I have just come back from the national grain reserve agency. Its depots refill relief stock into 50 kg sacks, and crews still stack these by hand. Injuries and short staffing have pushed the agency to a framework tender for a palletizing robot arm, delivered with its controller and a bag gripper. With our other customers, plan on 400 a year.

The tender schedule asks for:
- 160 kg at the wrist, gripper included, at 3,143 mm reach.
- Sacks up to 800 x 420 mm and 80 to 180 mm thick, at 400 an hour.
- Stacks up to 1,800 mm above the floor, on 150 mm pallets. Sack centres lie 1.5 to 2.5 m from the robot's middle.
- Pick-up from the existing roller conveyors: 40 mm rollers at 65 mm pitch, open for 100 mm below the sack.
- Base and controls within 1.6 x 1.6 m of floor, and 2,800 kg at most for everything, because of the depot slabs.
- Grain dust and hosed floors: IP54. Air up to 40 °C.
- Three-phase supply, 380 to 575 V depending on the depot, 13 kVA, through a 32 A IEC 60309 plug. Compressed air at 6 bar.
- ISO 10218-1. Any robot stop must also stop the conveyors, and a sack must not drop when power fails.
- Repairs by depot fitters with hand tools and a hoist.

The lowest compliant bid wins. To bid safely we need a making cost under €45,000, gripper included.

For whoever picks this up: we have sheet metal, welding, turning, milling, grinding, gear hobbing, wood routing and a paint line in house. Outside we can call on iron, aluminium and investment foundries, die casters, forges, moulders for plastic and rubber, extruders, spring makers, printing bureaus, platers, board assemblers and the usual drive and pneumatics dealers.

# The design

**What must move, and how far**

A sack has to be carried, turned about the vertical and set down flat. That is four motions: swing, out, up and turn. A gantry would do it, but at this reach its beam spans over 6 m and its posts stand far outside the 1.6 m square. An arm it is.

A six-axis arm would hold the wrist level with a motor. With the flange 255 mm out from the wrist pivot, the load asks 160 x 9.81 x 0.255 = 400 N m there all the time, from a drive carried at the arm's tip. Two levelling rods and an elbow plate do the same job without a motor, so I take four driven axes. That also serves the price.

The lower arm is 1,220 mm and the forearm 1,300. I never let the elbow open past 165°, where the linkage loses its grip. The two arms then span 2,498 mm, and 390 (shoulder offset) + 2,498 + 255 = 3,143 mm.

Shoulder height comes from the stack. With the gripper's tips 608 mm below the flange when open, the wrist pivot must rise to 1,800 + 608 + 159 = 2,567 mm. From a low base with its shoulder at 1,000 mm and the forearm at its upper limit of +10°, the elbow would have to stand 1,341 mm above the shoulder, more than the lower arm's length. I put the shoulder at 1,600 mm on four legs. The space between the legs takes the cabinet, which keeps the controls inside the base.

**Two drives at the shoulder**

A forearm motor at the elbow, with its reducer, weighs about 79 kg and adds 79 x 9.81 x 1.22 = 945 N m to the lower arm's drive. Instead both motors face each other on the shoulder axis. The left one turns the lower arm; the right one turns a 650 mm crank that drives the forearm's tail through a rear link. Both sides use the same motor and the same 159:1 cycloidal reducer.

- Lower arm, level: payload, wrist and forearm (360 kg, the last two estimated) give 4.3 kN m at the elbow, and the arm itself about 1.1. That is 5.4 kN m before the links, against 4.9 rated. It needs help.
- Forearm, level: 230 kg at 1.3 m gives 2.9 kN m, plus some 0.4 for the forearm. The rated 4.9 covers it.
- The motor's 40 N m x 159 x 0.8 = 5.1 kN m, so the reducer sets the rating. At 135°/s the motor turns at 3,580 rpm of its 4,000.

A counterweight worth 3.9 kN m at 0.6 m would weigh 660 kg and break the mass limit. I use a spring balancer of about 130 kg. Three nested springs, 40 N/mm together, are squeezed 374 mm with the arm level. That is 15 kN on a 259 mm lever: 3.9 kN m.

The linkage's worst load is at full reach. Peak torque of 12.25 kN m on 650 mm gives 18.8 kN, and with the link only 15° off the crank's line this becomes 18.8 / sin 15° = 73 kN. That sizes the crank's neck, the 70 mm elbow shaft and the paired taper rollers in the rear link's eyes.

**Waist and wrist**

Both use hollow reducers, so that cables and air pass through the middle. A pinion and centre gear bring the ratios to 136 and 79. J1 is rated at 3.1 kN m; J4 at 750 N m, with its motor at 3,930 rpm for 300°/s. We hob but don't grind teeth, so the gears are 42CrMo4, quenched and tempered first and finish-hobbed last, with no heat afterwards to distort them.

The waist turns ±180°, which a fixed stop would cut short. A dog under the turret therefore pushes a sliding pawl 72 mm either way before it meets a crush tube. A swing at full speed and reach holds about 8 kJ; a tube folding at 100 kN absorbs that in 80 of its 120 free mm. With the drive still pushing at its peak 7.84 kN m, 27 kN at the pawl, it would need 110 mm, more than it can fold. A longer or stiffer tube, and its push on the waist bearing, are to be worked out before release.

**Iron where it is cheap, aluminium where it is carried**

At 400 a year, patterns pay and die-casting tools for pieces this large don't. Welded box arms would need many curved plates and a fixture each. So legs, deck, turret, arms, crank, links and rods are sand-cast ductile iron, with 1.5° draft and 2 mm of stock on milled faces. Walls are 14 mm in the lower arm and 10 in the forearm, which thickens to 20 near the wrist. The wrist housing and elbow plate ride high or far out, so they are aluminium A356.

The forearm is about 2.1 m long and fits none of our mills. Its hub faces stay as cast and carry nothing. Spacers and stubs seat in conical sockets, sunk 4 to 7 mm below the skin in one drill jig and ground with the bores.

The arm's pins and shafts are 42CrMo4. Cable covers and the cabinet's walls are laser-cut steel sheet. The floor plate is two flame-cut halves, each 725 x 1,400 mm, as our cutting table is 1,250 wide.

**Holding a sack from below**

Suction leaks through woven sacks, and side clamps let a soft one sag. Two combs swing in under the sack instead, with eight 14 mm tines each at the conveyor's 65 mm pitch. The rollers leave 25 mm, so there are 5.5 mm on each side of a tine. Each comb has an air cylinder: 1,680 N on an 81.7 mm lever gives 137 N m when shut, against an estimated 47 from sack and pad, or 81 if their 392 N a comb bore on the tips alone. A pad presses from above. The valves have two coils and stay as set without power, and a check valve holds the air. The frame is welded from plate and tube.

**Heat, dust and cables**

An autotransformer takes 380 to 575 V. The inlet and main switch ahead of it see the depot's full voltage, for which 400 V parts would be 175 V short, so both are rated 690 V. An IEC 60309 earth pin sits where the voltage puts it, so each inlet is ordered for its depot's. Braking heat, up to 1.7 kW, goes to a resistor outside the cabinet. The remaining 0.7 kW warms 190 m³/h of filtered air by 11 K. How hot the resistor gets under settled grain dust is to be worked out, and the agency is to be asked whether its depots have dust explosion zones. Two contactors in series cut the drives, and a free contact of each goes to the conveyors.

Two trunks climb the waist tube. The wrist's lines then follow the lower rod, pass through the elbow shaft's 41 mm bore and run inside the forearm. Motor phases of J1 to J3 are single screened cores, to bear the twist.

**Building and mending it**

Floor plate, cabinet, legs and deck come first, then the waist stop, reducer and turret. Lower arm and crank go in between the cheeks as one unit, and the motors follow so that their brakes hold the joints. Then come forearm, elbow plate, rear link, lower rod, wrist, upper rod, balancer, cables, gripper and covers.

Gauge-pin holes on all four axes recover zero after a motor change. The two shoulder motors take their brakes along, so a lock bolted to the turret must first hold lower arm and crank. The pose for it, its seats on the castings and its strength against the arms' weight and the balancer's pull are to be worked out before release. Two jacking screws hold the balancer's springs while it is hung or removed. Transformer, control unit and supply slide out on one plate. The cabinet door has twelve screws and no hinges: cheap and tight, but slower to open.

**Check against the tender**

- Reach 3,143 mm: met.
- 160 kg: the drives suffice on estimated masses; the castings are to be load-tested. Gripper and sack come to about 115 kg.
- Stack and distances: met. The four extreme positions ask −21 to 70° of the lower arm and −99 to −5° of the forearm, all within range.
- Sack width and thickness: met, with 453 mm between the shanks at their narrowest and 51 to 201 mm between pad and tine tips. An 800 mm sack overhangs the tines by 165 mm at each end; sag is to be tested.
- Conveyor: met in depth; the tines dip 69 of the 100 mm below the sack as they swing. That 5.5 mm beside each tine is enough isn't shown: the spread of rollers, tines and robot is to be summed. On the stack, a sack drops by those 69 mm, and beside a sack already laid by that one's thickness more, up to about 250 mm: to be tested.
- 400 an hour: to be tested. With an estimated 3,100 kg m² at full reach, a quarter turn at 1.4 rad/s² takes 2.1 s, so two swings use 4.2 s of the 9.
- Floor: met, 1,450 x 1,400 mm. Mass: about 2,510 kg estimated, to be weighed.
- IP54, 40 °C (about 51 °C in the cabinet) and 13 kVA: to be tested.
- ISO 10218-1: missed until the arms have end stops that take an overrun at full speed and load; the waist's stop and the stop chain's performance level are to be worked out, and the rest tested.
- 32 A plug and 6 bar: met by the bought units. 380 to 575 V: met. The transformer takes 575 V; ahead of it, inlet and main switch are rated 690 V and their wires 600 V.
- Conveyor stop and sack held without power: provided for, to be tested.
- Repairs with hand tools and a hoist: met for gripper, cabinet units and the motors of J1 and J4; missed for the two shoulder motors, which can't come off safely without the lock, and for the elbow shaft, the wrist stubs, the other pressed-in pins and bearings, and the balancer's springs, which need a ram, a puller or a press. The delivery is to include a hand-pumped ram and screw pullers, which aren't in the model yet, to be tried on these fits, and worn balancers are swapped whole.
- Cost: not costed; this must be done before the bid. Castings, shared shoulder drives, the undriven wrist pitch and hobbed gears serve it.

I accept only the last two of these weak spots. The rubber buffers on lower arm and turret can't stop an overrun at full speed and load; until they are replaced, the controller's limits alone prevent it. End stops that can take that blow without overloading the waist bearing must replace them before release. The blow's energy, and the force and travel that can absorb it within the arms' ranges, are to be worked out. The model still has the rubber buffers and lacks both these end stops and the lock for lower arm and crank. J4 has no hard stop, and an overrun could tear the gripper's air hose: a stop beyond its ±270° must be added. The combs report shut but not open: each cylinder must get a second sensor, with its wiring and input. A crush tube is scrap after one hit. A peak-torque stop at full reach uses an estimated 31 of the waist bearing's momentary 39 kN m.

design.py (build123d, millimetres) builds the pieces and their assembly, and ends with product, the parts list, where each made piece names the folder of its shop programs. Its other words: bodies: what moves as one, the first standing still; joins: how the copies of a body hold; joints: a tree, each at 0 in the pose drawn; loops: pins that close a linkage; couples: gears, screws, belts and cables; followers: pushed along until they touch; springs: their two ends; order: each copy with the way it comes from, and how far; show: about six seconds of the product at work; stands: false if it is held, hung or bolted down; mounted: what a wall, door or bench holds; pushed: stays until it is moved on; carries: the load of its use; yearly: how many are made in a year; spec: the ratings, loads, sizes and flows of such a product; drives: what moves each axis; tools: tool points with their payload; harnesses: wires and cables with their ends, holds and runs, cut to length. Part 1 of 5:

FILE: design.py
"""Four-axis palletizing robot, 160 kg at 3143 mm, on a pedestal with its controller, carrying a fork gripper for bags."""
import math
from collections import defaultdict, namedtuple
from functools import cache

from build123d import *


# ---------------------------------------------------------------- axes and links
SHOULDER_X, SHOULDER_Z = 390, 1600
LOWER_ARM, FOREARM, TAIL = 1220, 1300, 650  # the crank is as long as the tail
REAR_LIMB, FRONT_LIMB, LIMB_RISE = 600, 570, 29  # the elbow plate's limbs; turret and wrist repeat them
WRIST_OUT, WRIST_DROP = 255, 159
ANCHOR_RISE = 265  # the balancer's lower pin, above the shoulder axis
J2_POSE, J3_POSE, COMB_POSE = -18, 0, 30  # lower arm from upright, forearm from level, combs from shut
J1_RANGE, J2_RANGE, J3_RANGE, J4_RANGE = (-180, 180), (-44, 100), (-126, 10), (-270, 270)
OVERRUN = 2  # the arms' rubber buffers stand this far past the ranges
WIDEST_ELBOW = 165  # the controller keeps the angle between the arms from 23 to this; buffers lie just beyond both

# ---------------------------------------------------------------- shop sizes
DRAFT, STOCK, LEAD = 1.5, 2, 0.6  # foundry draft, machining stock, lead-in chamfer
SLIP, PRESS, CUP_FIT = 0.04, 0.08, 0.03  # what a pilot is under, and a pressed seat over, its bore; an N7 seat under its bearing
LIGHT_CUP_FIT = 0.07  # an R7 seat in aluminium, which still grips 45 K warmer
PILOT_PLAY, SHIM = 0.25, 0.5  # round the waist reducer's large pilots; the shim that is picked to set a fork's bearings
SHEET, THICK_SHEET, THIN_PLATE, THICK_PLATE = 2.28, 3.04, 6.35, 12.7
PITCH = {3: 0.5, 4: 0.7, 5: 0.8, 6: 1, 8: 1.25, 10: 1.5, 12: 1.75, 16: 2, 20: 2.5}
TAP_DRILL = {3: 2.5, 4: 3.3, 5: 4.2, 6: 5, 8: 6.8, 10: 8.5, 12: 10.2, 16: 14, 20: 17.5}
CLEAR = {3: 3.4, 4: 4.5, 5: 5.5, 6: 6.6, 8: 9, 10: 11, 12: 13.5, 16: 17.5, 20: 22}
HEAD = {3: 5.5, 4: 7, 5: 8.5, 6: 10, 8: 13, 10: 16, 12: 18, 16: 24, 20: 30}
KEY = {3: 2.5, 4: 3, 5: 4, 6: 5, 8: 6, 10: 8, 12: 10, 16: 14, 20: 17}
SUNK_HEAD = {5: 11.2, 8: 17.92, 16: 33.6}  # ISO 10642
PORT_D, PORT_PITCH, PORT_L = 10, 1, 11  # M10x1, for DIN 71412 nipples and DIN 906 plugs
GAUGE_D = 12  # a gauge pin through two reamed holes finds an axis's zero again
NUT, LOCK_WASHER, WASHER = {4: (7, 3.2), 6: (10, 5.2), 10: (16, 8.4), 12: (18, 10.8), 20: (30, 18)}, (6.1, 11.8, 1.6), (10.5, 20, 2)
X, Y, Z = Vector(1, 0, 0), Vector(0, 1, 0), Vector(0, 0, 1)
ON_Z = (Align.CENTER, Align.CENTER, Align.MIN)

# ---------------------------------------------------------------- pedestal
FLOOR_L, FLOOR_W, FLOOR_T = 725, 1400, 31.75  # two halves, as the cutting table is 1250 wide
ANCHORS = [(665, -620), (665, -250), (665, 250), (665, 620), (280, -620), (280, 620)]
LEG_R, LEG_ANGLES, LEG_WALL = 525, (45, 135, 225, 315), 14
DECK_Z, DECK_SIDE, DECK_CORNER, DECK_H, DECK_WALL, DECK_SEAT = 1060, 860, 90, 75, 26, 80
LEG_H = DECK_Z - FLOOR_T
FOOT_T, FOOT_TOE, FOOT_LAND, FOOT_CORNER = 36, 180, 106, 55
FOOT_SCREWS = [(-65, 135), (65, 135)]  # across, and outward from the leg's middle
HEAD_SCREWS = [(t, r) for t in (-48, 48) for r in (-175, -50)]
# rows of a beam: along it, its two sides, its two faces, corner radius
LEG_ROWS = [(10, -80, 80, -75, 75, 26), (560, -80, 80, -75, 75, 26), (700, -80, 80, -83, 75, 26), (810, -80, 80, -108, 73, 26),
            (920, -80, 80, -158, 42, 26), (LEG_H + STOCK, -80, 80, -225, -3, 26)]

# ---------------------------------------------------------------- bought drive units
Reducer = namedtuple("Reducer", "body flange bore output case seat pilot length hollow crank planet gears pcd screws screw ratio")
WAIST_REDUCER = Reducer(380, 440, 340, 330, (6, 105), 75, (360, 8), 92, 102, 116, 94, (94, 106), 410, 16, 12, 35.6)
ARM_REDUCER = Reducer(284, 325, 240, 232, (7, 115), 85, (260, 5), 93, 52, 58, 86, (7, 21), 304, 16, 12, 159)
WRIST_REDUCER = Reducer(240, 240, 172, 164, (6, 59), 18, (196, 5), 50, 61, 61, 44, (52, 60), 218, 12, 8, 36.75)
Motor = namedtuple("Motor", "side flange pilot pcd screw shaft reach key tap body cap plug seal")
MAIN_MOTOR = Motor(174, 18, 114.3, 200, 12, 35, 60, 10, 8, 295, 75, 24, 62)
WRIST_MOTOR = Motor(130, 12, 110, 145, 8, 24, 45, 8, 6, 150, 50, 18, 52)
Stage = namedtuple("Stage", "module pinion wheel width bore pcd screw seat sleeve hub")
WAIST_STAGE = Stage(3, 29, 111, 24.5, 120, 142, 8, 122, (104, 130, 162), 64)
WRIST_STAGE = Stage(2, 43, 92, 16, 76, 92, 5, 71, (63, 76, 106), 50)
BACKLASH = 0.15  # the flanks, of 320 HB, run in; at peak torque they bear 555 MPa (J1) and 470 (J4) of the 750 that they may
WAIST_OUTPUT, WRIST_OUTPUT = (270, list(range(15, 360, 30)), 16), (130, list(range(15, 360, 30)), 10)  # screw circle, angles, thread
ARM_OUTPUT_PCD, ARM_OUTPUT_ANGLES = 182, [a + b for a in (60, 180, 300) for b in (-24, -8, 8, 24)]
# At a friction of 0.12 the output screws alone pass 22, 15 and 4.2 kN m, against peaks of 7.8, 12.3 and 1.75; each output has a dowel as well.
WAIST_DOWEL, ARM_DOWEL, WRIST_DOWEL = (-100, 10), (-60, 20), (-50, 10)  # x and diameter; each stands one diameter deep on either side
DRAIN_ANGLE, WAIST_DRAIN, ARM_DRAIN, WRIST_DRAIN = 120, 85, 92, 52  # old grease leaves through the output face, at these radii
DRAIN_RING = 13  # at J1 and J4 an O-ring parts the drain from the open screw holes in that face
CORD, WAIST_COLLAR, WRIST_COLLAR = 3, 124, 82  # O-rings; the collars by which the cable tubes seal on their reducers

# ---------------------------------------------------------------- turret, with z from the table's underside
TABLE_Z = DECK_Z + DECK_SEAT + WAIST_REDUCER.case[1]
TABLE_R, TABLE_T, DOME_H, GEAR_ROOM, MOTOR_SEAT = 320, 27, 71, 52, 90
AXIS_H = SHOULDER_Z - TABLE_Z
WAIST_MOTOR_ANGLE = 240
OUTPUT_Y, CHEEK_IN, CHEEK_WEB, CHEEK_OUT, CHEEK_R = 105, 135, 163, 235, 200
FLANGE_D, FLANGE_RIM, FLANGE_BOSS, FLANGE_T, FLANGE_GAP = 350, 18, 268, 36, 6  # the lower rod passes over the rim
TRUNK_R, TRUNK_H, TRUNK_ANGLES = 150, MOTOR_SEAT - STOCK, (60, -82)  # the two cable trunks' clamps; their pads stay under the cutter that faces the motor's seat
COLUMN_X, COLUMN_PAD, TRAY_PAD = -100, 292, 85
COLUMN_BACK, LIFTING_EAR = ((-190, 24), (-150, 566)), (236, 38, 52, 25)  # foot and top; radius and angle about the shoulder, outer and inner radius
LEDGE = (90, -196)  # the lower arm's stop ledge
HEEL_ANGLE, HEEL_W, HEEL_Y, TOE_Y = 109, 100, (24, 74), -83  # the lower arm's heel and the crank's toe, and where their buffers stand
BUFFER_D, BUFFER_H, BUFFER_Y = 44, 25, (-36, 36)
DOG_R, DOG_W, DOG_H = (250, 318), 50, 42
WAIST_GAUGE, SHOULDER_GAUGE = Vector(0, -295), (205, 209)  # in the plan; radius and angle about the shoulder

# ---------------------------------------------------------------- waist stop, with z from the deck's top
PAWL_X, PAWL_Z, PAWL_PIN, PAWL_T, PAWL_TRAVEL, PAWL_TOP = 290, 35, 45, 76.2, 72, 106
CRUSH_D, CRUSH_WALL, CRUSH_L, CRUSH_SEAT = 54, 4, 120, 8  # a tube folds at about 100 kN over 80 mm: the 8 kJ of a swing at full speed and reach
STOP_Y, STOP_L, STOP_FOOT, STOP_SOCKET = PAWL_TRAVEL + PAWL_T / 2 + CRUSH_L, 80, 30, 50
# ---------------------------------------------------------------- pivots, inside
Taper = namedtuple("Taper", "bore od width cup")
LINK_BEARING, ARM_BEARING = Taper(40, 68, 19, 14.5), Taper(70, 110, 25, 19)
EYE_R, EYE_HALF, EYE_SEAL, EYE_GAP, LUG_T, LUG_R, LUG_SINK, COLLAR_D = 52, 30, 72, 3, 56, 62, 19, 50
CONE_GAP, PIN_SEAT, PIN_PRESS, PIN_SCREW = 4, 38, 0.05, 16
RACE = CONE_GAP / 2 + LINK_BEARING.width  # from an eye's middle to the back of each inner ring
CLEVIS_IN, CLEVIS_OUT, CLEVIS_R, PIN_HEAD, PIN_PCD = 36, 70, 60, 104, 80
UPPER_ROD_Y, LOWER_ROD_Y, BALANCER_Y = 140, 262, -290
PLATE_Y = (UPPER_ROD_Y + LOWER_ROD_Y) / 2
HUB_Y, EAR_IN, EAR_LIP, EAR_BEARING, EAR_OUT, EAR_R, EAR_PCD, EAR_SCREWS = 75, 80, 88, 105, 150, 83, 138, 8
STUB_SEAT, STUB_DEPTH, SPACER_D = 50, 40, 80
ELBOW_SEAT, ELBOW_BORE, ELBOW_WINDOW, WINDOW_ANGLE = ARM_BEARING.bore - CUP_FIT, 41, (66, 30), 58  # the window looks along the forearm's room
ABUTMENT_D = 100  # a 32014 X wants 98 or more behind its outer ring, for the cage
HUB_BEARING, HUB_SEAL = (50, 90, 23), (65, 90, 10)  # NU 2210 between lower arm and crank: both reducers share the balancer's side moment
PLATE_HUB = (166, 248)  # the elbow plate's hub faces
PLATE_BEARINGS = (205, 211)  # the backs of its two outer rings
HOOD_ANGLE, HOOD_PCD, HOOD_H, HOOD_CLAMP = 130, 176, 104, 196
CABLE_Y = 312  # the plane in which the wrist's cables climb

# ---------------------------------------------------------------- arms
ARM_WALL, FOREARM_WALL = 14, 10
TIP_SWELL = [(-TAIL, 0), (850, 0), (1200, 10), (FOREARM, 10)]  # along the forearm, and what its walls gain inward toward the wrist's fork
TIP_ROOT_R = 25  # the root of that fork's gap
# No mill takes the forearm, so its hub faces stay as cast and carry nothing. Spacers, stubs and the tail pin's ring stand in conical
# sockets, which one jig sinks to its stops and which are ground with the bores, well under the casting's skin
SOCKET_SINK, SOCKET_LAND, SOCKET_RISE, TAIL_FACE = 4, 5, 3, CLEVIS_OUT - 3
ARM_HUB_R, ARM_HUB_Y, CRANK_HUB_R, CRANK_HUB_Y, CRANK_ROOM = 168, -50, 150, -55, 260
HUB_BEARING_Y = CRANK_HUB_Y - 1 - HUB_SEAL[2] - HUB_BEARING[2]  # the floor of its seat
CRANK_BELLY, BELLY_BUFFERS, BELLY_Y = 168, (195, 245), -82
LOWER_ARM_ROWS = [(60, -98, 98, -160, 120, 20), (190, -98, 98, -164, 100, 20), (270, -98, 98, -164, 92, 20), (370, -98, 98, -164, 74, 20),
                  (690, -98, 98, -161, 74, 20), (790, -102, 104, -157, 98, 20), (880, -119, 121, -151, 110, 20), (980, -140, 140, -138, 114, 20),
                  (1060, -144, 144, -116, 111, 20), (1140, -144, 144, -92, 97, 20), (1220, -144, 144, -78, 78, 20)]
LOWER_ARM_HOLES, LOWER_ARM_HOLE_D = (330, 520, 710), 78
PANEL_ANGLES, PANEL_Y, PANEL_DEPTH = (238, 286), (-36, 92), 7
FRONT_BUFFER, REAR_BUFFERS = (885, -182), (830, 113)  # so high that the forearm meets these buffers before any two castings meet
FOREARM_ROWS = [(-650, -66, 66, -48, 56, 14), (-560, -66, 66, 2, 132, 16), (-450, -68, 68, 40, 197, 18), (-330, -70, 70, 34, 254, 18),
                (-200, -71, 71, 8, 283, 18), (-80, -71, 71, -8, 288, 18), (60, -71, 71, 6, 286, 18), (200, -71, 71, 70, 279, 18),
                (330, -71, 71, 78, 261, 18), (550, -69, 69, 40, 202, 18), (850, -66, 66, -22, 123, 18), (1080, -63, 63, -60, 74, 18),
                (1200, -62, 62, -70, 62, 16), (1300, -62, 62, -66, 64, 14)]
FOREARM_WINDOWS, WINDOW_L, WINDOW_W = (-370, 453, 755, 1053), 104, 66
FOREARM_PADS, PAD_HOLES, TIP_PAD = (-29, 161, 651), 64, 1158
SIDE_PAD = (-27, 148, 215, 175)  # middle, length and height of the equipment pad
FOREARM_CLAMPS = ((453, 88), (1053, -28))
REAR_LINK_OUTLINE = [(0, 0, 48), (420, -260, -330), (800, -260, -330), (LOWER_ARM, 0, 48), (905, -50, 255), (315, -50, 255)]
ROD_CLAMPS, ROD_COVER_L, ROD_STRIP_SCREWS = (215, 1005), 200, (420, 610, 800)

# ---------------------------------------------------------------- balancer, measured down from the elbow axis
DRUM_D, DRUM_WALL, DRUM_TOP, DRUM_END, DRUM_LID, DRUM_RING, DRUM_MOUTH, DRUM_PCD = 273.05, 6.35, 120, 850, 22, 26, 236, 254
ROD_D, PISTON_T, ROD_EYE_L = 40, 22, 95
ROD_L = LOWER_ARM - ANCHOR_RISE - ROD_EYE_L - DRUM_TOP - DRUM_LID - PISTON_T - 26
SPRINGS = {"Outer spring": (20, 228, 9), "Middle spring": (16, 178, 11.5), "Inner spring": (12, 136, 15)}  # wire, outside, active coils
SPRING_FREE = 715  # of the outer one; together 40 N/mm: 3900 N m about J2 with the lower arm level
SEAT_STEP = 8  # each spring is centred by the step that the next one stands on; the middle one is wound left-hand
SPRING_LIFT = {name: k * SEAT_STEP for k, name in enumerate(SPRINGS)}
GUIDE_D, GUIDE_BORE, GUIDE_L, GUIDE_SPIGOT = 108, 96, 120, 16  # two tubes keep the slender inner spring from buckling
GLAND_L, GLAND_D, GLAND_FLANGE, GLAND_T, GLAND_PCD, WIPER_SINK = 236, 84, 120, 20, 102, 22  # the rod's guide
BUSH_D, BUSH_L = 48, 40
ROD_FLATS, FLATS_L = 36, 22  # for the spanner that holds the rod while its two M20 joints get 300 N m: 75 kN against the springs' 17

# ---------------------------------------------------------------- wrist, from its pivot
WRIST_FLOOR, WRIST_ROOM, WRIST_ROOF, WRIST_SEAT = -80, -44, -26, -8
TOOL_FLANGE_D, TOOL_FLANGE_T = 170, 20
TOOL_PCD, TOOL_PILOT, TOOL_BORE = 125, 80, 50  # ISO 9409-1-125-6-M10
TRUSS_Y = UPPER_ROD_Y - EYE_HALF - EYE_GAP
MAST_X, MAST_TOP, MAST_W = 470, 215, 64
WRIST_CLAMP, MAST_FOOT = (128, 0, -18), (352, -15, -16)

# ---------------------------------------------------------------- gripper, from the tool face
STOOL_H, WEB_Y, DECK_L, DECK_W = 100, 90, 540, 210
BEAM_X, BEAM_L, BEAM, BEAM_WALL = 245, 620, 50, 3
SWING_Y, BLOCK_H, BLOCK_BOLTS, SWING_D, GRUB_X, GRUB_ANGLES = 240, 33.3, 95, 20, 13.5, (120, 240)
SWING_Z = -STOOL_H - THIN_PLATE - BEAM - BLOCK_H
SWING_ARM_X, SWING_ARM_T, BAR_DROP, BAR_L, BAR = 196, 15.88, 114, 500, (30, 30)
TINES, TINE_PITCH, TINE_D, TINE_DROP, TINE_REACH, TINE_R = 8, 65, 14, 360, 200, 30
RAM_X, RAM_Z, RAM_LEVER, RAM_STROKE, RAM_SHUT = 130, -200, 84, 40, 294  # the full stroke sets a comb upright; 140 N m hold it against the 47 of a 50 kg bag and the pad
RAM_PIN, RAM_LUG_T, CLEVIS_W = 16, 31.75, {"Heel": 60, "Rod": 32}
PAD_L, PAD_W, PAD_STROKE = 380, 260, 150  # for bags 65 to 200 thick

# ---------------------------------------------------------------- controller
CABINET_W, CABINET_D, CABINET_H, RAIL_W, RAIL_H, RAIL_L, RAIL_X, RAIL_Y = 450, 460, 500, 40, 60, 550, 200, 255
CABINET_Z = FLOOR_T + RAIL_H


def polar(r, angle, y=0):
    """A place in the side view: r from the origin, at an angle above +x."""
    return Vector(r * math.cos(math.radians(angle)), y, r * math.sin(math.radians(angle)))


def around(r, angle, z=0):
    """A place in the plan."""
    return Vector(r * math.cos(math.radians(angle)), r * math.sin(math.radians(angle)), z)


REAR_PIN, FRONT_PIN = polar(REAR_LIMB, 180 - LIMB_RISE), polar(FRONT_LIMB, LIMB_RISE)


# ================================================================ features
# Each machined feature is cut from the open BuildPart and noted, so that the shop programs take their sizes from here.
Cut = namedtuple("Cut", "kind name at out d depth was lead", defaults=(0, 0))
CUTS = []


def plane(at=(0, 0, 0), out=Z, x=None):
    out = Vector(out).normalized()
    x = Vector(x) if x is not None else Y if abs(out.X) > 0.9 else X
    return Plane(Vector(at), x_dir=x - out * x.dot(out), z_dir=out)


def seat(at=(0, 0, 0), out=Z, x=None):
    return plane(at, out, x).location


def up(place):
    return Plane(place).z_dir


def spot(place, *at):
    return (place * Pos(*at)).position


def link(at, angle):
    return Pos(at) * Rot(0, -angle, 0)


def circle_of(at, out, pcd, count, start=0):
    """Points on a screw circle; count may be a list of angles."""
    angles = count if isinstance(count, list) else [start + 360 * k / count for k in range(count)]
    return [plane(at, out).from_local_coords(around(pcd / 2, a)) for a in angles]


def pair(at, across, span):
    return [Vector(at) + Vector(across) * s * span / 2 for s in (-1, 1)]


def grid(l, w, z=0, at=(0, 0, 0)):
    return [Vector(a * l / 2, b * w / 2, z) + Vector(at) for a in (-1, 1) for b in (-1, 1)]


def rod(at, way, d, length):
    return Solid.make_cylinder(d / 2, length, plane(at, way))


def block(x0, x1, y0, y1, z0, z1):
    return Solid.make_box(abs(x1 - x0), abs(y1 - y0), abs(z1 - z0), Plane((min(x0, x1), min(y0, y1), min(z0, z1))))


def form_tool(*steps):
    """A round body along z through (diameter, z) steps."""
    corners = [(0, 0, steps[0][1]), *((d / 2, 0, z) for d, z in steps), (0, 0, steps[-1][1])]
    return Solid.revolve(Face(Wire.make_polygon(corners)), 360, Axis.Z)


def remove(*tools):
    add(list(tools), mode=Mode.SUBTRACT)


def spot_face(name, at, out, d, was=0, stock=STOCK):
    """Faces a ring from d in to was."""
    CUTS.append(Cut("face", name, Vector(at), Vector(out), d, stock, was))
    remove(rod(at, out, d, stock + 3))


def bore(name, at, out, d, depth, was=0, lead=LEAD):
    """A flat-bottomed seat with its lead-in; was: the opening that is there before."""
    at, out = Vector(at), Vector(out)
    CUTS.append(Cut("bore", name, at, out, d, depth, was, lead))
    remove(seat(at, -out) * form_tool(*([(d + 2 * lead, 0)] if lead else []), (d, lead), (d, depth)))


def slot(name, at, out, along, length, width, depth):
    CUTS.append(Cut("slot", name, at, out, width, depth, lead=along * (length - width) / 2))
    remove(drawn(belt([(s * (length - width) / 2, 0, width / 2) for s in (-1, 1)]), plane(at, out, along), -depth, draft=0))


def drill(name, points, out, d, depth, kind="drill"):
    out = Vector(out).normalized()
    CUTS.extend(Cut(kind, name, Vector(p), out, d, depth) for p in points)
    remove(*[rod(Vector(p) + out * 2, -out, d, depth + 2) for p in points])


def ream(name, points, out, d, depth):
    drill(name, points, out, d, depth, "ream")


def tap(name, points, out, d, depth):
    """Threads at their major diameter; the core hole runs two pitches further."""
    out = Vector(out).normalized()
    CUTS.extend(Cut("tap", name, Vector(p), out, d, depth) for p in points)
    tool = form_tool((d, -2), (d, depth), (TAP_DRILL[d], depth), (TAP_DRILL[d], depth + 2 * PITCH[d]))
    remove(*[seat(p, -out) * tool for p in points])


def port(name, points, out, depth):
    """A grease way, tapped at its mouth."""
    out = Vector(out).normalized()
    CUTS.extend(Cut("port", name, Vector(p), out, PORT_D - PORT_PITCH, depth) for p in points)
    tool = form_tool((PORT_D, -2), (PORT_D, PORT_L), (PORT_D - PORT_PITCH, PORT_L), (PORT_D - PORT_PITCH, depth))
    remove(*[seat(p, -out) * tool for p in points])


def countersink(name, points, out, d, depth):
    CUTS.extend(Cut("countersink", name, Vector(p), Vector(out), d, depth) for p in points)
    tool = form_tool((SUNK_HEAD[d], 0), (CLEAR[d], (SUNK_HEAD[d] - CLEAR[d]) / 2), (CLEAR[d], depth))
    remove(*[seat(p, -out) * tool for p in points])


def counterbore(name, points, out, d, sink, depth):
    drill(name, points, out, CLEAR[d], depth)
    drill(name, points, out, math.ceil(HEAD[d] + 1.5), sink, "sink")


def turned(*profile):
    """Revolves (diameter, z) or (diameter, z, chamfer) corners about z."""
    corners, points = [Vector(p[0] / 2, 0, p[1]) for p in profile], []
    for k, (p, here) in enumerate(zip(profile, corners)):
        near = (corners[k - 1], corners[(k + 1) % len(corners)])
        points += [here + (n - here).normalized() * p[2] for n in near] if len(p) > 2 else [here]
    CUTS.append(Cut("turn", "profile", [(p.X, p.Z) for p in points], Z, 0, 0))
    revolve(Face(Wire.make_polygon(points)), Axis.Z)


def sleeve(inside, outside, z0, z1, edge=0):
    """A plain ring, with its edges broken."""
    turned(*[(d, z, edge) if edge and d else (d, z) for d, z in ((inside, z0), (outside, z0), (outside, z1), (inside, z1))])


# ================================================================ cast shapes
def belt(circles):
    """The outline that runs anticlockwise round circles (u, v, radius); a negative radius is a hollow."""
    runs = []
    for (u, v, r), (u2, v2, r2) in zip(circles, circles[1:] + circles[:1]):
        a, b = Vector(u, v), Vector(u2, v2)
        angle = math.degrees(math.atan2(v2 - v, u2 - u) - math.acos((r - r2) / (b - a).length))
        runs.append((a + around(r, angle), b + around(r2, angle)))
    edges = []
    for (a, b), (c, _) in zip(runs, runs[1:] + runs[:1]):
        edges += [Edge.make_line(a, b), Edge.make_tangent_arc(b, b - a, c)]
    return Face(Wire(edges))


def oblong(u0, u1, v0, v1, r):
    return belt([(u0 + r, v0 + r, r), (u1 - r, v0 + r, r), (u1 - r, v1 - r, r), (u0 + r, v1 - r, r)])


def disc(u, v, r):
    return Face(Wire.make_circle(r, Plane((u, v, 0))))


def drawn(outline, base, height, edge=0, draft=DRAFT):
    """An outline drawn from the plane base through height (either sign), with draft, and its far edge rounded."""
    way = base.z_dir * math.copysign(1, height)
    with BuildPart(mode=Mode.PRIVATE) as solid:
        face = base * outline
        extrude(face if face.normal_at().dot(way) > 0 else -face, abs(height), taper=draft)
        if edge:
            fillet(solid.faces().sort_by(Axis(base.origin, way))[-1].edges(), edge)
    return solid.part


def side(outline, y0, y1, edge=0, draft=DRAFT):
    """A side-view outline (x, z), drawn from y0 to y1."""
    return drawn(outline, Plane.XZ.offset(-y0), y0 - y1, edge, draft)


def plan(outline, z0, z1, edge=0, draft=DRAFT):
    return drawn(outline, Plane.XY.offset(z0), z1 - z0, edge, draft)


def slab(outline, y0, y1, edge=0, mid=None, draft=DRAFT):
    """A side-view outline, drawn both ways from its parting."""
    mid = (y0 + y1) / 2 if mid is None else mid
    return side(outline, mid, y0, edge, draft).fuse(side(outline, mid, y1, edge, draft))


def row_at(rows, x):
    """A beam's row at x, on curves through its rows that never overshoot them."""
    k = max(0, min(sum(r[0] <= x for r in rows) - 1, len(rows) - 2))
    rates = [[(v - u) / (b[0] - a[0]) for u, v in zip(a, b)] for a, b in zip(rows, rows[1:])]
    slopes = [rates[0], *([2 * p * q / (p + q) if p * q > 0 else 0 for p, q in zip(a, b)] for a, b in zip(rates, rates[1:])), rates[-1]]
    h = rows[k + 1][0] - rows[k][0]
    t = (x - rows[k][0]) / h
    return [(1 + 2 * t) * (1 - t) ** 2 * a + t * (1 - t) ** 2 * h * p + t * t * (3 - 2 * t) * b + t * t * (t - 1) * h * q
            for a, b, p, q in zip(rows[k], rows[k + 1], slopes[k], slopes[k + 1])]


def beam(rows, wall=0, span=None, mid=0, steps=28, swell=None):
    """A box beam lofted along x, its faces crowned for draft from the parting at y = mid. With wall: the room inside, over span; swell: rows of what the wall gains."""
    x0, x1 = span or (rows[0][0], rows[-1][0])
    sections = []
    for k in range(steps + 1):
        x, y0, y1, z0, z1, r = row_at(rows, x0 + (x1 - x0) * k / steps)
        gain = row_at(swell, x)[1] if swell else 0
        thick = [(wall + gain) * math.hypot(1, b - a) for a, b in zip(row_at(rows, x - 0.5), row_at(rows, x + 0.5))]
        y0, y1, z0, z1, r = y0 + thick[1], y1 - thick[2], z0 + thick[3], z1 - thick[4], max(r - wall, 7)
        a, b = (math.tan(math.radians(DRAFT + 0.5)) * w for w in (mid - y0, y1 - mid))
        outline = Face(Wire.make_polygon([(x, mid, z0), (x, y1, z0 + b), (x, y1, z1 - b), (x, mid, z1), (x, y0, z1 - a), (x, y0, z0 + a)]))
        sections.append(outline.fillet_2d(r, [v for v in outline.vertices() if abs(v.Y - mid) > 0.1]).outer_wire())
    return Solid.make_loft(sections)


def eye_bores(at):
    """A link eye: two outer rings against a shoulder, and a seal's or cap's seat on each side."""
    for out in (Y, -Y):
        spot_face("eye face", Vector(at) + out * EYE_HALF, out, 2 * EYE_R + 6, 44)
        bore("seal seat", Vector(at) + out * EYE_HALF, out, EYE_SEAL, EYE_HALF - RACE, 58)
        bore("bearing seat", Vector(at) + out * RACE, out, LINK_BEARING.od - CUP_FIT, LINK_BEARING.width, 58)


def cored(at, d, y0, y1, mid):
    """A hole along y that the mould's two halves leave, narrowest at the parting."""
    at = Vector(at)
    return [Solid.make_cone(d / 2, d / 2 + abs(y - mid) * math.tan(math.radians(2)), abs(y - mid), plane((at.X, mid, at.Z), Y * (y - mid))) for y in (y0, y1)]


def eye_boss(x):
    return slab(disc(x, 0, EYE_R), -EYE_HALF - STOCK, EYE_HALF + STOCK, 4)


def lug_bores(at, out, sink=COLLAR_D):
    """The seat of an overhung pin; at lies on the face toward its eye."""
    at = Vector(at)
    spot_face("lug face", at, out, 2 * LUG_R + 8)
    spot_face("lug back", at - out * LUG_T, -out, 2 * LUG_R + 8)
    bore("pin seat", at, out, PIN_SEAT, LUG_T - LUG_SINK + 1)
    bore("washer recess", at - out * LUG_T, -out, sink, LUG_SINK)


def ear_ports(at, r, angles):
    """Where the nipples, and the plugs across from them, stand on a fork's two ears: between seal and rollers."""
    return [[seat(Vector(at) + polar(r, angle, s * (EAR_BEARING - 0.5)), polar(1, angle)) for s in (1, -1)] for angle in angles]


def ear_bores(at, ports, fit=CUP_FIT):
    """Both ears of an arm's fork: seal and outer ring in one bore, the cover's screws and the grease ways."""
    for out in (Y, -Y):
        mouth = Vector(at) + out * EAR_OUT
        spot_face("ear face", mouth, out, 2 * EAR_R + 6, 84)
        bore("ear bearing seat", mouth, out, ARM_BEARING.od - fit, EAR_OUT - EAR_LIP, 96)
        tap("cover screws", circle_of(mouth, out, EAR_PCD, EAR_SCREWS, 22.5), out, 10, 20)
    for place in ports[0] + ports[1]:
        port("grease ways", [place.position], up(place), 33)


def drain_seat(at):
    """The seat of the O-ring round a grease drain, under a hollow reducer's output."""
    bore("drain seal seat", at, Z, DRAIN_RING + CORD, 0.8 * CORD, lead=0)


def tap_buffers(places):
    for place in places:
        tap("buffers", [place.position], up(place), 10, 18)


def fixture_holes(points, out, depth):
    # through holes by which a casting is screwed to the machine's table
    drill("fixture holes", points, out, CLEAR[6], depth)


def clamp_screws(place, span=40):
    """Where a cable clamp's two screws stand; its x runs along the cable."""
    return [(place * Pos(0, s * span / 2, 0)).position for s in (-1, 1)]


def tap_clamps(places, depth=14):
    for place in places:
        tap("cable clamp", clamp_screws(place), Plane(place).z_dir, 6, depth)


# ================================================================ pedestal
def leg_place(angle):
    """A leg lies along its own x, with z outward."""
    return seat(around(LEG_R, angle, FLOOR_T), around(1, angle), Z)


@cache
def leg_form():
    with BuildPart() as form:
        add(beam(LEG_ROWS, steps=20))
        add(drawn(oblong(-110, 110, -105, FOOT_TOE + STOCK, FOOT_CORNER), Plane.YZ.offset(-20), FOOT_T + STOCK + 23, 5, 0))
        split(bisect_by=Plane.YZ.offset(-STOCK), keep=Keep.TOP)
    return form.part


@cache
def leg_room():
    with BuildPart() as room:
        add(beam(LEG_ROWS, LEG_WALL, (32, LEG_H - 34), steps=20))
        add([rod((-60, 0, 0), X, 90, 120), rod((LEG_H - 60, 0, -105), X, 64, 120)])
    return room.part


def make_leg():
    with BuildPart() as leg:
        add(leg_form())
        remove(leg_room())
        remove(block(-9, 0, -200, 200, -300, 300), block(LEG_H, LEG_H + 9, -200, 200, -300, 300))  # sole and head, ground
        remove(block(-9, 60, -200, 200, FOOT_TOE, 300), side(oblong(FOOT_T, 80, FOOT_LAND - 9.5, 300, 9.5), -200, 200, draft=0))  # toe, and the land for the screw heads
        drill("foot screws", [(FOOT_T, t, r) for t, r in FOOT_SCREWS], X, CLEAR[20], FOOT_T + 2)
        tap("deck screws", [(LEG_H, t, r) for t, r in HEAD_SCREWS], X, 16, 26)
        for s in (1, -1):
            fixture_holes([(x, s * LEG_ROWS[0][2], z) for x, z in ((70, -40), (70, 40), (980, -150), (980, -40))], Y * s, LEG_WALL + 4)
    return leg.part


def octagon(half, corner, r):
    a, b = half - r, half - corner - r * math.tan(math.pi / 8)
    return belt([(u, v, r) for u, v in ((a, -b), (a, b), (b, a), (-b, a), (-a, b), (-a, -b), (-b, -a), (b, -a))])


DECK_SCREWS = [(leg_place(a) * Pos(0, t, r)).position + Z * (DECK_H - FLOOR_T) for a in LEG_ANGLES for t, r in HEAD_SCREWS]
STOP_SEATS = [seat((PAWL_X, s * (STOP_Y + STOP_L / 2), DECK_H), Z, X * s) for s in (1, -1)]
STOP_SCREWS = grid(96, 40)
# With the arm as drawn the centre of mass lies inside the four corner eyes, and each takes about 700 kg at most.
LIFTING_EYES = grid(750, 430, DECK_H) + pair(Z * DECK_H, Y, 770)


@cache
def deck_casting():
    with BuildPart() as deck:
        add(plan(octagon(DECK_SIDE / 2, DECK_CORNER, 30), -STOCK, DECK_H, 8))
        add(plan(disc(0, 0, 200), DECK_H - 5, DECK_SEAT + 4, 3))
        remove(plan(disc(0, 0, 270), -STOCK, DECK_H - DECK_WALL - 8, 12, 3))  # pockets underneath
        for a in LEG_ANGLES:
            remove(Rot(0, 0, a - 45) * plan(oblong(292, 406, -185, 185, 30), -STOCK, DECK_H - DECK_WALL, 10, 3))
            remove(Rot(0, 0, a) * plan(oblong(376, 450, -110, 110, 25), -STOCK, DECK_H - DECK_WALL, 10, 3))
        remove(plan(disc(0, 0, 46), -STOCK, DECK_SEAT + 10, 0, 2))
        add([plan(disc(p.X, p.Y, 26), DECK_H - 10, DECK_H - 44, 4, 3) for p in LIFTING_EYES[4:]])
        add([place * plan(disc(0, 0, 78), -1, STOCK) for place in STOP_SEATS])
        add([place * plan(disc(p.X, p.Y, 18), -12, -46, 4, 3) for place in STOP_SEATS for p in STOP_SCREWS])
        add(plan(oblong(-22, 22, 322, 346, 4), DECK_H - 1, DECK_H + 8, 2))  # index block, under the table's two lugs
    return deck.part


DECK_LAND = DECK_H - DECK_WALL - 8 + STOCK


def make_deck():
    pcd, angles, screw = WAIST_OUTPUT
    under = DECK_LAND
    with BuildPart() as deck:
        add(deck_casting())
        for a in LEG_ANGLES:
            spot_face("leg seat", around(LEG_R - 112, a), -Z, 290)
        spot_face("screw land", (0, 0, under), -Z, pcd + 40, 70)
        bore("reducer pilot", (0, 0, DECK_SEAT + 4), Z, WAIST_REDUCER.output + PILOT_PLAY, 4, 80)
        bore("tube collar", (0, 0, DECK_SEAT), Z, WAIST_COLLAR + 1, 6, 80)
        bore("tube seat", (0, 0, DECK_SEAT - 6), Z, 100, DECK_SEAT - 5 - under, 80)
        drill("reducer screws", circle_of((0, 0, DECK_SEAT), Z, pcd, angles), Z, CLEAR[screw], 42)
        ream("dowel", [(WAIST_DOWEL[0], 0, DECK_SEAT)], Z, WAIST_DOWEL[1], WAIST_DOWEL[1])
        port("grease drain", [around(WAIST_DRAIN, DRAIN_ANGLE, under)], -Z, DECK_SEAT - under + 3)
        drain_seat(around(WAIST_DRAIN, DRAIN_ANGLE, DECK_SEAT))
        ream("gauge hole", [WAIST_GAUGE + Z * DECK_H], Z, GAUGE_D, 18)
        for place in STOP_SEATS:
            spot_face("stop seat", place.position, Z, 160)
            tap("stop housing", [spot(place, p) for p in STOP_SCREWS], Z, 16, 30)
        for at in DECK_SCREWS:
            bore("leg screw head", at, Z, 27, 17, lead=0)
        drill("leg screws", [p - Z * 17 for p in DECK_SCREWS], Z, CLEAR[16], DECK_H - 14)
        tap("lifting eyes", LIFTING_EYES[:4], Z, 20, 34)
        tap("side eyes", LIFTING_EYES[4:], Z, 20, 50)
        tap("bracket holes", grid(36, 30, DECK_H, (-130, -385, 0)), Z, 8, 14)
        fixture_holes(pair(Z * DECK_H, X, 720), Z, DECK_WALL + 3)
    return deck.part


# ================================================================ turret
AXIS = Vector(SHOULDER_X, 0, AXIS_H)
WAIST_PINION = around(WAIST_STAGE.module * (WAIST_STAGE.pinion + WAIST_STAGE.wheel) / 2, WAIST_MOTOR_ANGLE)
WAIST_CASE_ANGLES = [WAIST_MOTOR_ANGLE + 360 * k / WAIST_REDUCER.screws for k in range(1, WAIST_REDUCER.screws)]  # none under the pinion
TRUNK_CLAMPS = [seat(around(TRUNK_R, a, TRUNK_H), Z, around(1, a)) for a in TRUNK_ANGLES]
TRAY_CLAMP = seat((20, 292, TRAY_PAD), Z, -X)
COLUMN_CLAMPS = [seat((COLUMN_X, COLUMN_PAD, z), Y, Z) for z in (200, 350)]
BUMPER = link(AXIS, 90 - J2_RANGE[1] - OVERRUN) * seat((LEDGE[0] - BUFFER_H, 0, LEDGE[1]), X)  # meets the lower arm's ledge and the crank's toe
HEEL = link((0, 0, 0), HEEL_ANGLE + 90)  # in the lower arm; its face lies on x = 0, and looks along +x
HEEL_BUMPER = link(AXIS, 90 - J2_RANGE[0] + OVERRUN) * HEEL * seat((BUFFER_H, 0, LEDGE[1]), -X)
BELLY_BUMPER = link(AXIS, 180 + J3_RANGE[1] + OVERRUN) * seat((0, BELLY_Y, CRANK_BELLY + BUFFER_H), -Z)
TURRET_BUFFERS = [[BUMPER * Pos(y, 0, 0) for y in (*BUFFER_Y, TOE_Y)], [HEEL_BUMPER * Pos(y, 0, 0) for y in HEEL_Y], [BELLY_BUMPER * Pos(x, 0, 0) for x in BELLY_BUFFERS]]
TURRET_PORTS = [around(150, a, DOME_H) for a in (150, 185)]  # nipple and vent
TURRET_EARTH = around(204, -70, DOME_H)
ROD_LUG = AXIS + REAR_PIN + Y * (LOWER_ROD_Y - EYE_HALF - EYE_GAP)
BALANCER_LUG = AXIS + Vector(0, BALANCER_Y + EYE_HALF + EYE_GAP, ANCHOR_RISE)


@cache
def turret_casting():
    x, z = SHOULDER_X, AXIS_H
    with BuildPart() as turret:
        # table and gear dome
        add(plan(belt([(0, 0, TABLE_R), (255, -205, 30), (255, 225, 30), (180, 312, 30), (-130, 312, 30)]), 3, TABLE_T, 6))
        add(plan(disc(0, 0, 228), 4, -STOCK))
        add(plan(disc(0, 0, 240), TABLE_T - 1, DOME_H, 14, 20))
        add(plan(oblong(WAIST_PINION.X - 92, WAIST_PINION.X + 92, WAIST_PINION.Y - 92, WAIST_PINION.Y + 92, 24), TABLE_T - 1, MOTOR_SEAT + STOCK))
        add(plan(oblong(-DOG_R[1], -DOG_R[0], -DOG_W / 2, DOG_W / 2, 8), 4, -DOG_H, 3))  # stop dog
        add([plan(oblong(u - 6, u + 6, 330, 341, 3), 4, -34, 1.5) for u in (-25, 25)])  # index lugs
        # cheeks: a web, a sloping flange and a ring round the reducer
        # the right web has no frame behind it, so it runs back over the dome in a wide sweep: 90 MPa in a stop at peak torque
        for s, back in ((1, [(190, 250, 14)]), (-1, [(26, 176, -106), (56, 66, 4)])):
            add(side(belt([(190, 24, 14), (268, 20, 12), (x, z, CHEEK_R - 6), *back]), s * (CHEEK_IN + 2), s * CHEEK_WEB))
            add(side(belt([(270, 17, 13), (x + 150, z - 108, 13)]), s * (CHEEK_IN + 1), s * (CHEEK_OUT - 8), 5))
            add(side(belt([(196, 30, 10), (x - 85, z - 168, 10)]), s * (CHEEK_IN + 4), s * 200, 5))
            add(side(disc(x, z, CHEEK_R), s * CHEEK_IN, s * CHEEK_OUT, 6))
        # cross web, and the seats of the buffers
        add(slab(belt([(215, 30, 14), (272, 20, 14), (392, 140, 12), (372, 160, 12)]), -CHEEK_IN - 6, CHEEK_IN + 6, draft=0))
        add(drawn(oblong(-CHEEK_IN - 10, 66, -21, 25, 8), Plane(BUMPER), -40, 0, 0))
        add(drawn(oblong(HEEL_Y[0] - 28, HEEL_Y[1] + 28, -22, 36, 8), Plane(HEEL_BUMPER), -52, 0, 0))
        add(drawn(oblong(BELLY_BUFFERS[0] - 25, BELLY_BUFFERS[1] + 25, -25, 25, 12), Plane(BELLY_BUMPER), -92, 0, 0))
        # left frame: top beam, column and the lower rod's lug
        add(side(belt([(COLUMN_BACK[0][0], 20, 8), (-62, 20, 8), (-4, 370, -50), (200, 330, -90), (300, 330, 8), (300, 532, 8), (-20, 590, -50),
                       (ROD_LUG.X, ROD_LUG.Z, LUG_R - 4), (-260, 470, -100)]), 176, 204))
        add(side(belt([(-60, 533, 9), (330, 533, 9)]), 160, 228, 4))
        add(side(belt([(*end, 10) for end in COLUMN_BACK]), 160, 226, 4))
        add(side(belt([(-62, 24, 10), (-62, 530, 10)]), 161, 225, 4))
        add(side(belt([(70, 430, 7), (70, 530, 7)]), 180, 224, 4))
        add(side(belt([(-10, 410, 12), (150, 318, 12), (205, 330, 12), (205, 410, 12)]), 176, 250, 6, 6))  # transport pad
        add(slab(disc(ROD_LUG.X, ROD_LUG.Z, LUG_R), ROD_LUG.Y - LUG_T - STOCK, ROD_LUG.Y + STOCK, 4))
        # lifting ear
        reach, angle, outer, inner = LIFTING_EAR
        ear, *feet = (AXIS + polar(r, angle + turn) for r, turn in ((reach, 0), (CHEEK_R - 18, 22), (CHEEK_R - 18, -22)))
        add(side(belt([(ear.X, ear.Z, outer), *((p.X, p.Z, 10) for p in feet)]), CHEEK_IN + 2, CHEEK_WEB, 4) - rod(ear, Y, 2 * inner, CHEEK_OUT))
        # the balancer's lug
        add(slab(belt([(x - 62, z + 190, 12), (x + 62, z + 190, 12), (x, BALANCER_LUG.Z, 52)]), BALANCER_LUG.Y - STOCK, BALANCER_LUG.Y + LUG_T + STOCK, 4))
        # pads for the cable clamps
        for place, height in [*((p, TRUNK_H - DOME_H + 4) for p in TRUNK_CLAMPS), (TRAY_CLAMP, TRAY_PAD - 20), *((p, COLUMN_PAD - 200) for p in COLUMN_CLAMPS)]:
            add(drawn(oblong(-18, 18, -31, 31, 8), Plane(place).offset(-height), height))
        # cored rooms
        remove(plan(disc(0, 0, 176), -STOCK, GEAR_ROOM, 3), rod((0, 0, 0), Z, 104, 200))
        remove(rod(WAIST_PINION + Z * 11, Z, 100, 100), rod(AXIS - Y * 300, Y, ARM_REDUCER.body - 6, 600))
        for out in (Y, -Y):
            remove(rod(AXIS + out * (OUTPUT_Y + ARM_REDUCER.seat + STOCK), out, FLANGE_D + 2 * FLANGE_GAP, 100))
    return turret.part


def make_turret():
    with BuildPart() as turret:
        add(turret_casting())
        spot_face("reducer face", (0, 0, 0), -Z, 460, 340)
        bore("reducer pilot", (0, 0, 0), -Z, WAIST_REDUCER.pilot[0] + PILOT_PLAY, WAIST_REDUCER.pilot[1] + 1, 346)
        bore("tube seal seat", (0, 0, GEAR_ROOM), -Z, 120, 12, 100)
        tap("waist reducer screws", circle_of((0, 0, 0), Z, WAIST_REDUCER.pcd, WAIST_CASE_ANGLES), -Z, WAIST_REDUCER.screw, 24)
        top = WAIST_PINION + Z * MOTOR_SEAT
        spot_face("motor face", top, Z, 250, 90)
        bore("motor pilot", top, Z, MAIN_MOTOR.pilot, 8, 96)
        bore("pinion room", top - Z * 8, Z, 104, MOTOR_SEAT - 19, 96, 0)
        tap("motor screws", circle_of(top, Z, MAIN_MOTOR.pcd, 4, 45), Z, MAIN_MOTOR.screw, 22)
        for out in (Y, -Y):
            land = AXIS + out * (OUTPUT_Y + ARM_REDUCER.seat)
            spot_face("reducer land", land, out, ARM_REDUCER.flange + 5, 270)
            bore("shoulder seat", land, out, ARM_REDUCER.body, OUTPUT_Y + ARM_REDUCER.seat - CHEEK_IN + 1, 276)
            tap("shoulder reducer screws", circle_of(land, out, ARM_REDUCER.pcd, ARM_REDUCER.screws, 11.25), out, ARM_REDUCER.screw, 27)
        lug_bores(ROD_LUG, Y)
        fixture_holes([around(295, a, TABLE_T) for a in (65, 150, 205, 305)], Z, TABLE_T)
        tap("transport holes", [(x, 250, 392) for x in (50, 160)], Y, 16, 78)
        spot_face("lug face", BALANCER_LUG, -Y, 112)
        bore("pin seat", BALANCER_LUG, -Y, PIN_SEAT, LUG_T - LUG_SINK + 1)
        drill("pin screw", [BALANCER_LUG + Y * (LUG_T - LUG_SINK + 1)], -Y, CLEAR[PIN_SCREW], 24)
        tap_clamps([*TRUNK_CLAMPS, TRAY_CLAMP, *COLUMN_CLAMPS])
        tap_buffers(sum(TURRET_BUFFERS, []))
        port("grease ways", TURRET_PORTS, Z, 24)
        ream("waist gauge hole", [WAIST_GAUGE + Z * TABLE_T], Z, GAUGE_D, TABLE_T)
        for s in (1, -1):
            ream("shoulder gauge holes", [AXIS + polar(*SHOULDER_GAUGE, s * CHEEK_WEB)], Y * s, GAUGE_D, CHEEK_WEB - CHEEK_IN + 2)
        tap("earth screw", [TURRET_EARTH], Z, 6, 14)
    return turret.part


# ================================================================ lower arm and crank
def hub_drain(out, r):
    return seat(polar(r, DRAIN_ANGLE) + out * (OUTPUT_Y - 14), polar(1, DRAIN_ANGLE))


ARM_PLUG, CRANK_PLUG = hub_drain(Y, ARM_HUB_R - 2.5), hub_drain(-Y, CRANK_HUB_R - 1)
ELBOW_PORTS = ear_ports(X * LOWER_ARM, EAR_R + 1.5, (-45, 45))


def output_seat(out, plug):
    """Where a shoulder reducer's output is screwed on, and its old grease leaves."""
    face = out * OUTPUT_Y
    bore("output pilot", face + out * 5, out, ARM_REDUCER.output, 5)
    bore("input gear room", face, out, 50, 6, lead=0)
    tap("output screws", circle_of(face, out, ARM_OUTPUT_PCD, ARM_OUTPUT_ANGLES), out, 16, 31)
    ream("dowel", [face + X * ARM_DOWEL[0]], out, ARM_DOWEL[1], ARM_DOWEL[1])
    drill("grease way", [face + polar(ARM_DRAIN, DRAIN_ANGLE)], out, 10, 20)
    port("grease drain", [plug.position], up(plug), plug.position.dot(up(plug)) - ARM_DRAIN)


@cache
def lower_arm_form():
    with BuildPart() as form:
        add(beam(LOWER_ARM_ROWS))
        remove(side(disc(0, 0, CRANK_ROOM), -130, ARM_HUB_Y + 1, 6, 3))  # room for the crank's neck and toe
        add(slab(disc(0, 0, ARM_HUB_R), ARM_HUB_Y, OUTPUT_Y + 5, 6, 0))
        add(slab(disc(LOWER_ARM, 0, EAR_R + 4), -EAR_OUT - STOCK, EAR_OUT + STOCK))
        add(slab(belt([(LEDGE[0] + 6, -208, 6), (LEDGE[0] + 32, -208, 6), (LEDGE[0] + 75, -152, 6), (LEDGE[0] + 6, -140, 6)]), ARM_HUB_Y + 2, 90, 3, 0))
        add(HEEL * side(belt([(-6, -218, 6), (-6, -150, 6), (-90, -128, 6), (-48, -204, 6)]), 0, HEEL_W, 3))  # its back slopes away under the rear link
        add(side(disc(0, 0, 38), ARM_HUB_Y + 1, ARM_HUB_Y - STOCK))
        for (x, z), inward in ((FRONT_BUFFER, 42), (REAR_BUFFERS, -22)):
            add(slab(oblong(x - 30, x + 30, min(z, z + inward), max(z, z + inward), 5), -66, 66, 3))
    return form.part


@cache
def lower_arm_prints():
    """The fork's gap and the three round openings, where the core comes out."""
    gap = belt([(1105, -190, 10), (1350, -190, 10), (1350, 190, 10), (865, 190, 10), (915, 115, 20), (1010, -15, -50)])
    return [slab(gap, -EAR_IN, EAR_IN), *(rod((x, 0, -120), -Z, LOWER_ARM_HOLE_D, 120) for x in LOWER_ARM_HOLES)]


@cache
def lower_arm_room():
    with BuildPart() as room:
        add(beam(LOWER_ARM_ROWS, ARM_WALL, (70, 1070)))
        remove(side(disc(0, 0, CRANK_ROOM + ARM_WALL + 2), -130, ARM_HUB_Y + ARM_WALL + 2), side(disc(0, 0, 150), 130, OUTPUT_Y - 42))
        add(slab(disc(0, 0, ARM_HUB_R - ARM_WALL - 10), ARM_HUB_Y + ARM_WALL + 4, OUTPUT_Y - 44, 10, 0))
        remove(side(disc(0, 0, 46), ARM_HUB_Y, ARM_HUB_Y + STUB_DEPTH, 5))  # boss for the hub pin
        remove(side(belt([(1105, -190, 28), (1350, 0, 28), (865, 190, 28), (915, 115, 38), (1010, -15, -32)]), -200, 200, draft=0))
        x, z = REAR_BUFFERS
        remove(slab(oblong(x - 22, x + 22, z - 30, z + 30, 8), -60, 60, 4))
        x, z = FRONT_BUFFER
        add(slab(oblong(x - 18, x + 18, z + 26, z + 64, 10), -54, 54, 6))  # the tall front pad is cored from behind, so that it freezes with the wall
        add(lower_arm_prints())
    return room.part

def hub_panel(y0, y1):
    """The sunk field on the hub's front, below the ledge."""
    a, b = PANEL_ANGLES
    corners = [around(ARM_HUB_R + s * 36, angle) for s, angle in ((-1, a), (1, a), (1, b), (-1, b))]
    return slab(belt([(p.X, p.Y, 4) for p in corners]), y0, y1, mid=0) - rod(Y * -200, Y, 2 * (ARM_HUB_R - PANEL_DEPTH), 400)


def make_lower_arm():
    with BuildPart() as arm:
        add(lower_arm_form())
        remove(lower_arm_room(), hub_panel(*PANEL_Y))
        remove(rod((LOWER_ARM, -200, 0), Y, 98, 400))
        output_seat(Y, ARM_PLUG)
        ear_bores((LOWER_ARM, 0, 0), ELBOW_PORTS)
        spot_face("hub pin land", Y * ARM_HUB_Y, -Y, 80)
        bore("hub pin seat", Y * ARM_HUB_Y, -Y, STUB_SEAT, STUB_DEPTH + 1)
        ream("gauge hole", [polar(SHOULDER_GAUGE[0], SHOULDER_GAUGE[1] - 90 + J2_POSE, HEEL_W)], Y, GAUGE_D, 20)
        for out in (Y, -Y):
            tap("equipment holes", [Vector(x, 0, -45) + out * LOWER_ARM_ROWS[0][2] for x in (400, 660)], out, 10, ARM_WALL + 5)
        for (x, z), out in ((FRONT_BUFFER, -Z), (REAR_BUFFERS, Z)):
            tap_buffers(buffer_seats(x, z, out))
    return arm.part


def buffer_seats(x, z, out):
    """Two buffers, each square on its drafted half of a pad."""
    lean = math.tan(math.radians(DRAFT))
    return [seat(Vector(x, y, z) - out * abs(y) * lean, out + Y * math.copysign(lean, y)) for y in BUFFER_Y]


CRANK_PARTING, CRANK_BACK = -58, -129
CRANK_POCKET = [(195, 112, 14), (260, 80, 20), (430, 48, 22), (305, 94, 30)]
TOE = link((0, 0, 0), -90 - J2_RANGE[1] - J3_RANGE[0])  # at the end of its range the crank's toe stands where the lower arm's ledge does
TOE_OUTLINE = [(LEDGE[0] + 6, -214, 6), (LEDGE[0] + 48, -158, 30), (130, 20, 14), (0, -116, 14), (LEDGE[0] - 32, -168, -32)]


def clevis_bores(x):
    """A fork's two ears, in line, and the screws of its pin."""
    at = Vector(x, CLEVIS_OUT, 0)
    spot_face("pin land", at, Y, 2 * CLEVIS_R + 6)
    for out in (Y, -Y):
        bore("fork pin seat", X * x + out * CLEVIS_OUT, out, COLLAR_D, CLEVIS_OUT - CLEVIS_IN + 1)
    tap("pin screws", circle_of(at, Y, PIN_PCD, 4, 45), Y, 8, 16)


def across(*corners):
    """A plan outline, right through the crank."""
    return plan(Face(Wire.make_polygon(corners)), -200, 200, draft=0)


@cache
def crank_form():
    with BuildPart() as form:
        add(slab(disc(0, 0, CRANK_HUB_R), -OUTPUT_Y - 5, CRANK_HUB_Y, 2, CRANK_PARTING))
        # the neck fills the room between lower arm, cheek and waist motor: 100 MPa, and 150 of compression at its inner sweep, under the 73 kN that the rear link brings at peak torque and full reach
        back = [(240, -76, -86), (TAIL, 0, CLEVIS_R - 6), (310, CRANK_BELLY - 100, 100)]
        add(slab(belt([(104, -38, 37), *back, (95, CRANK_BELLY - 60, 60)]), -OUTPUT_Y - 3, CRANK_HUB_Y - 1, 1.5, CRANK_PARTING))
        add(side(belt([(159, -4, 10), *((x, z, r - 2) for x, z, r in back), (95, CRANK_BELLY - 24, 22), (0, 0, 3 - CRANK_HUB_R)]), 5 - OUTPUT_Y, CRANK_BACK, 3))
        remove(across((250, CRANK_BACK - 1), (420, -87), (500, -87), (590, 3 - CLEVIS_OUT), (800, 3 - CLEVIS_OUT), (800, CRANK_BACK - 1)))
        rib = side(belt([(150, 116, 46), (280, 61, 50), (TAIL, 0, CLEVIS_R - 9), (310, CRANK_BELLY - 100, 96)]), CRANK_PARTING, CLEVIS_OUT - 4, 10)
        rib -= across((0, -22), (250, -22), (440, 0), (530, CLEVIS_OUT), (0, CLEVIS_OUT))  # it swells into the fork, and so into the rear link's plane
        add(rib - seat(Y * CRANK_PARTING, Y) * form_tool((2 * ARM_HUB_R + 4, 0), (2 * ARM_HUB_R + 84, 50)))  # it starts just outside the lower arm's hub
        add(TOE * slab(belt(TOE_OUTLINE), -OUTPUT_Y - 3, CRANK_HUB_Y - 1, 1.5, CRANK_PARTING))
        add(slab(disc(TAIL, 0, CLEVIS_R + 2), -CLEVIS_OUT, CLEVIS_OUT + STOCK, 3, CRANK_PARTING))
        remove(*cored((500, 0, 40), 34, -90, 80, CRANK_PARTING))  # the fork's root is cored out
    return form.part


@cache
def crank_gap():
    return side(belt([(460, -64, 10), (520, -120, 10), (760, -120, 10), (760, 140, 10), (600, 140, 10), (548, 26, -20)]), -CLEVIS_IN, CLEVIS_IN)


def crank_pocket():
    """Cored along the middle of the neck, so that it freezes as a channel"""
    return side(belt(CRANK_POCKET), 40, -100) & across((100, 50), (100, -86), (225, -86), (320, -56), (470, -48), (470, 50))
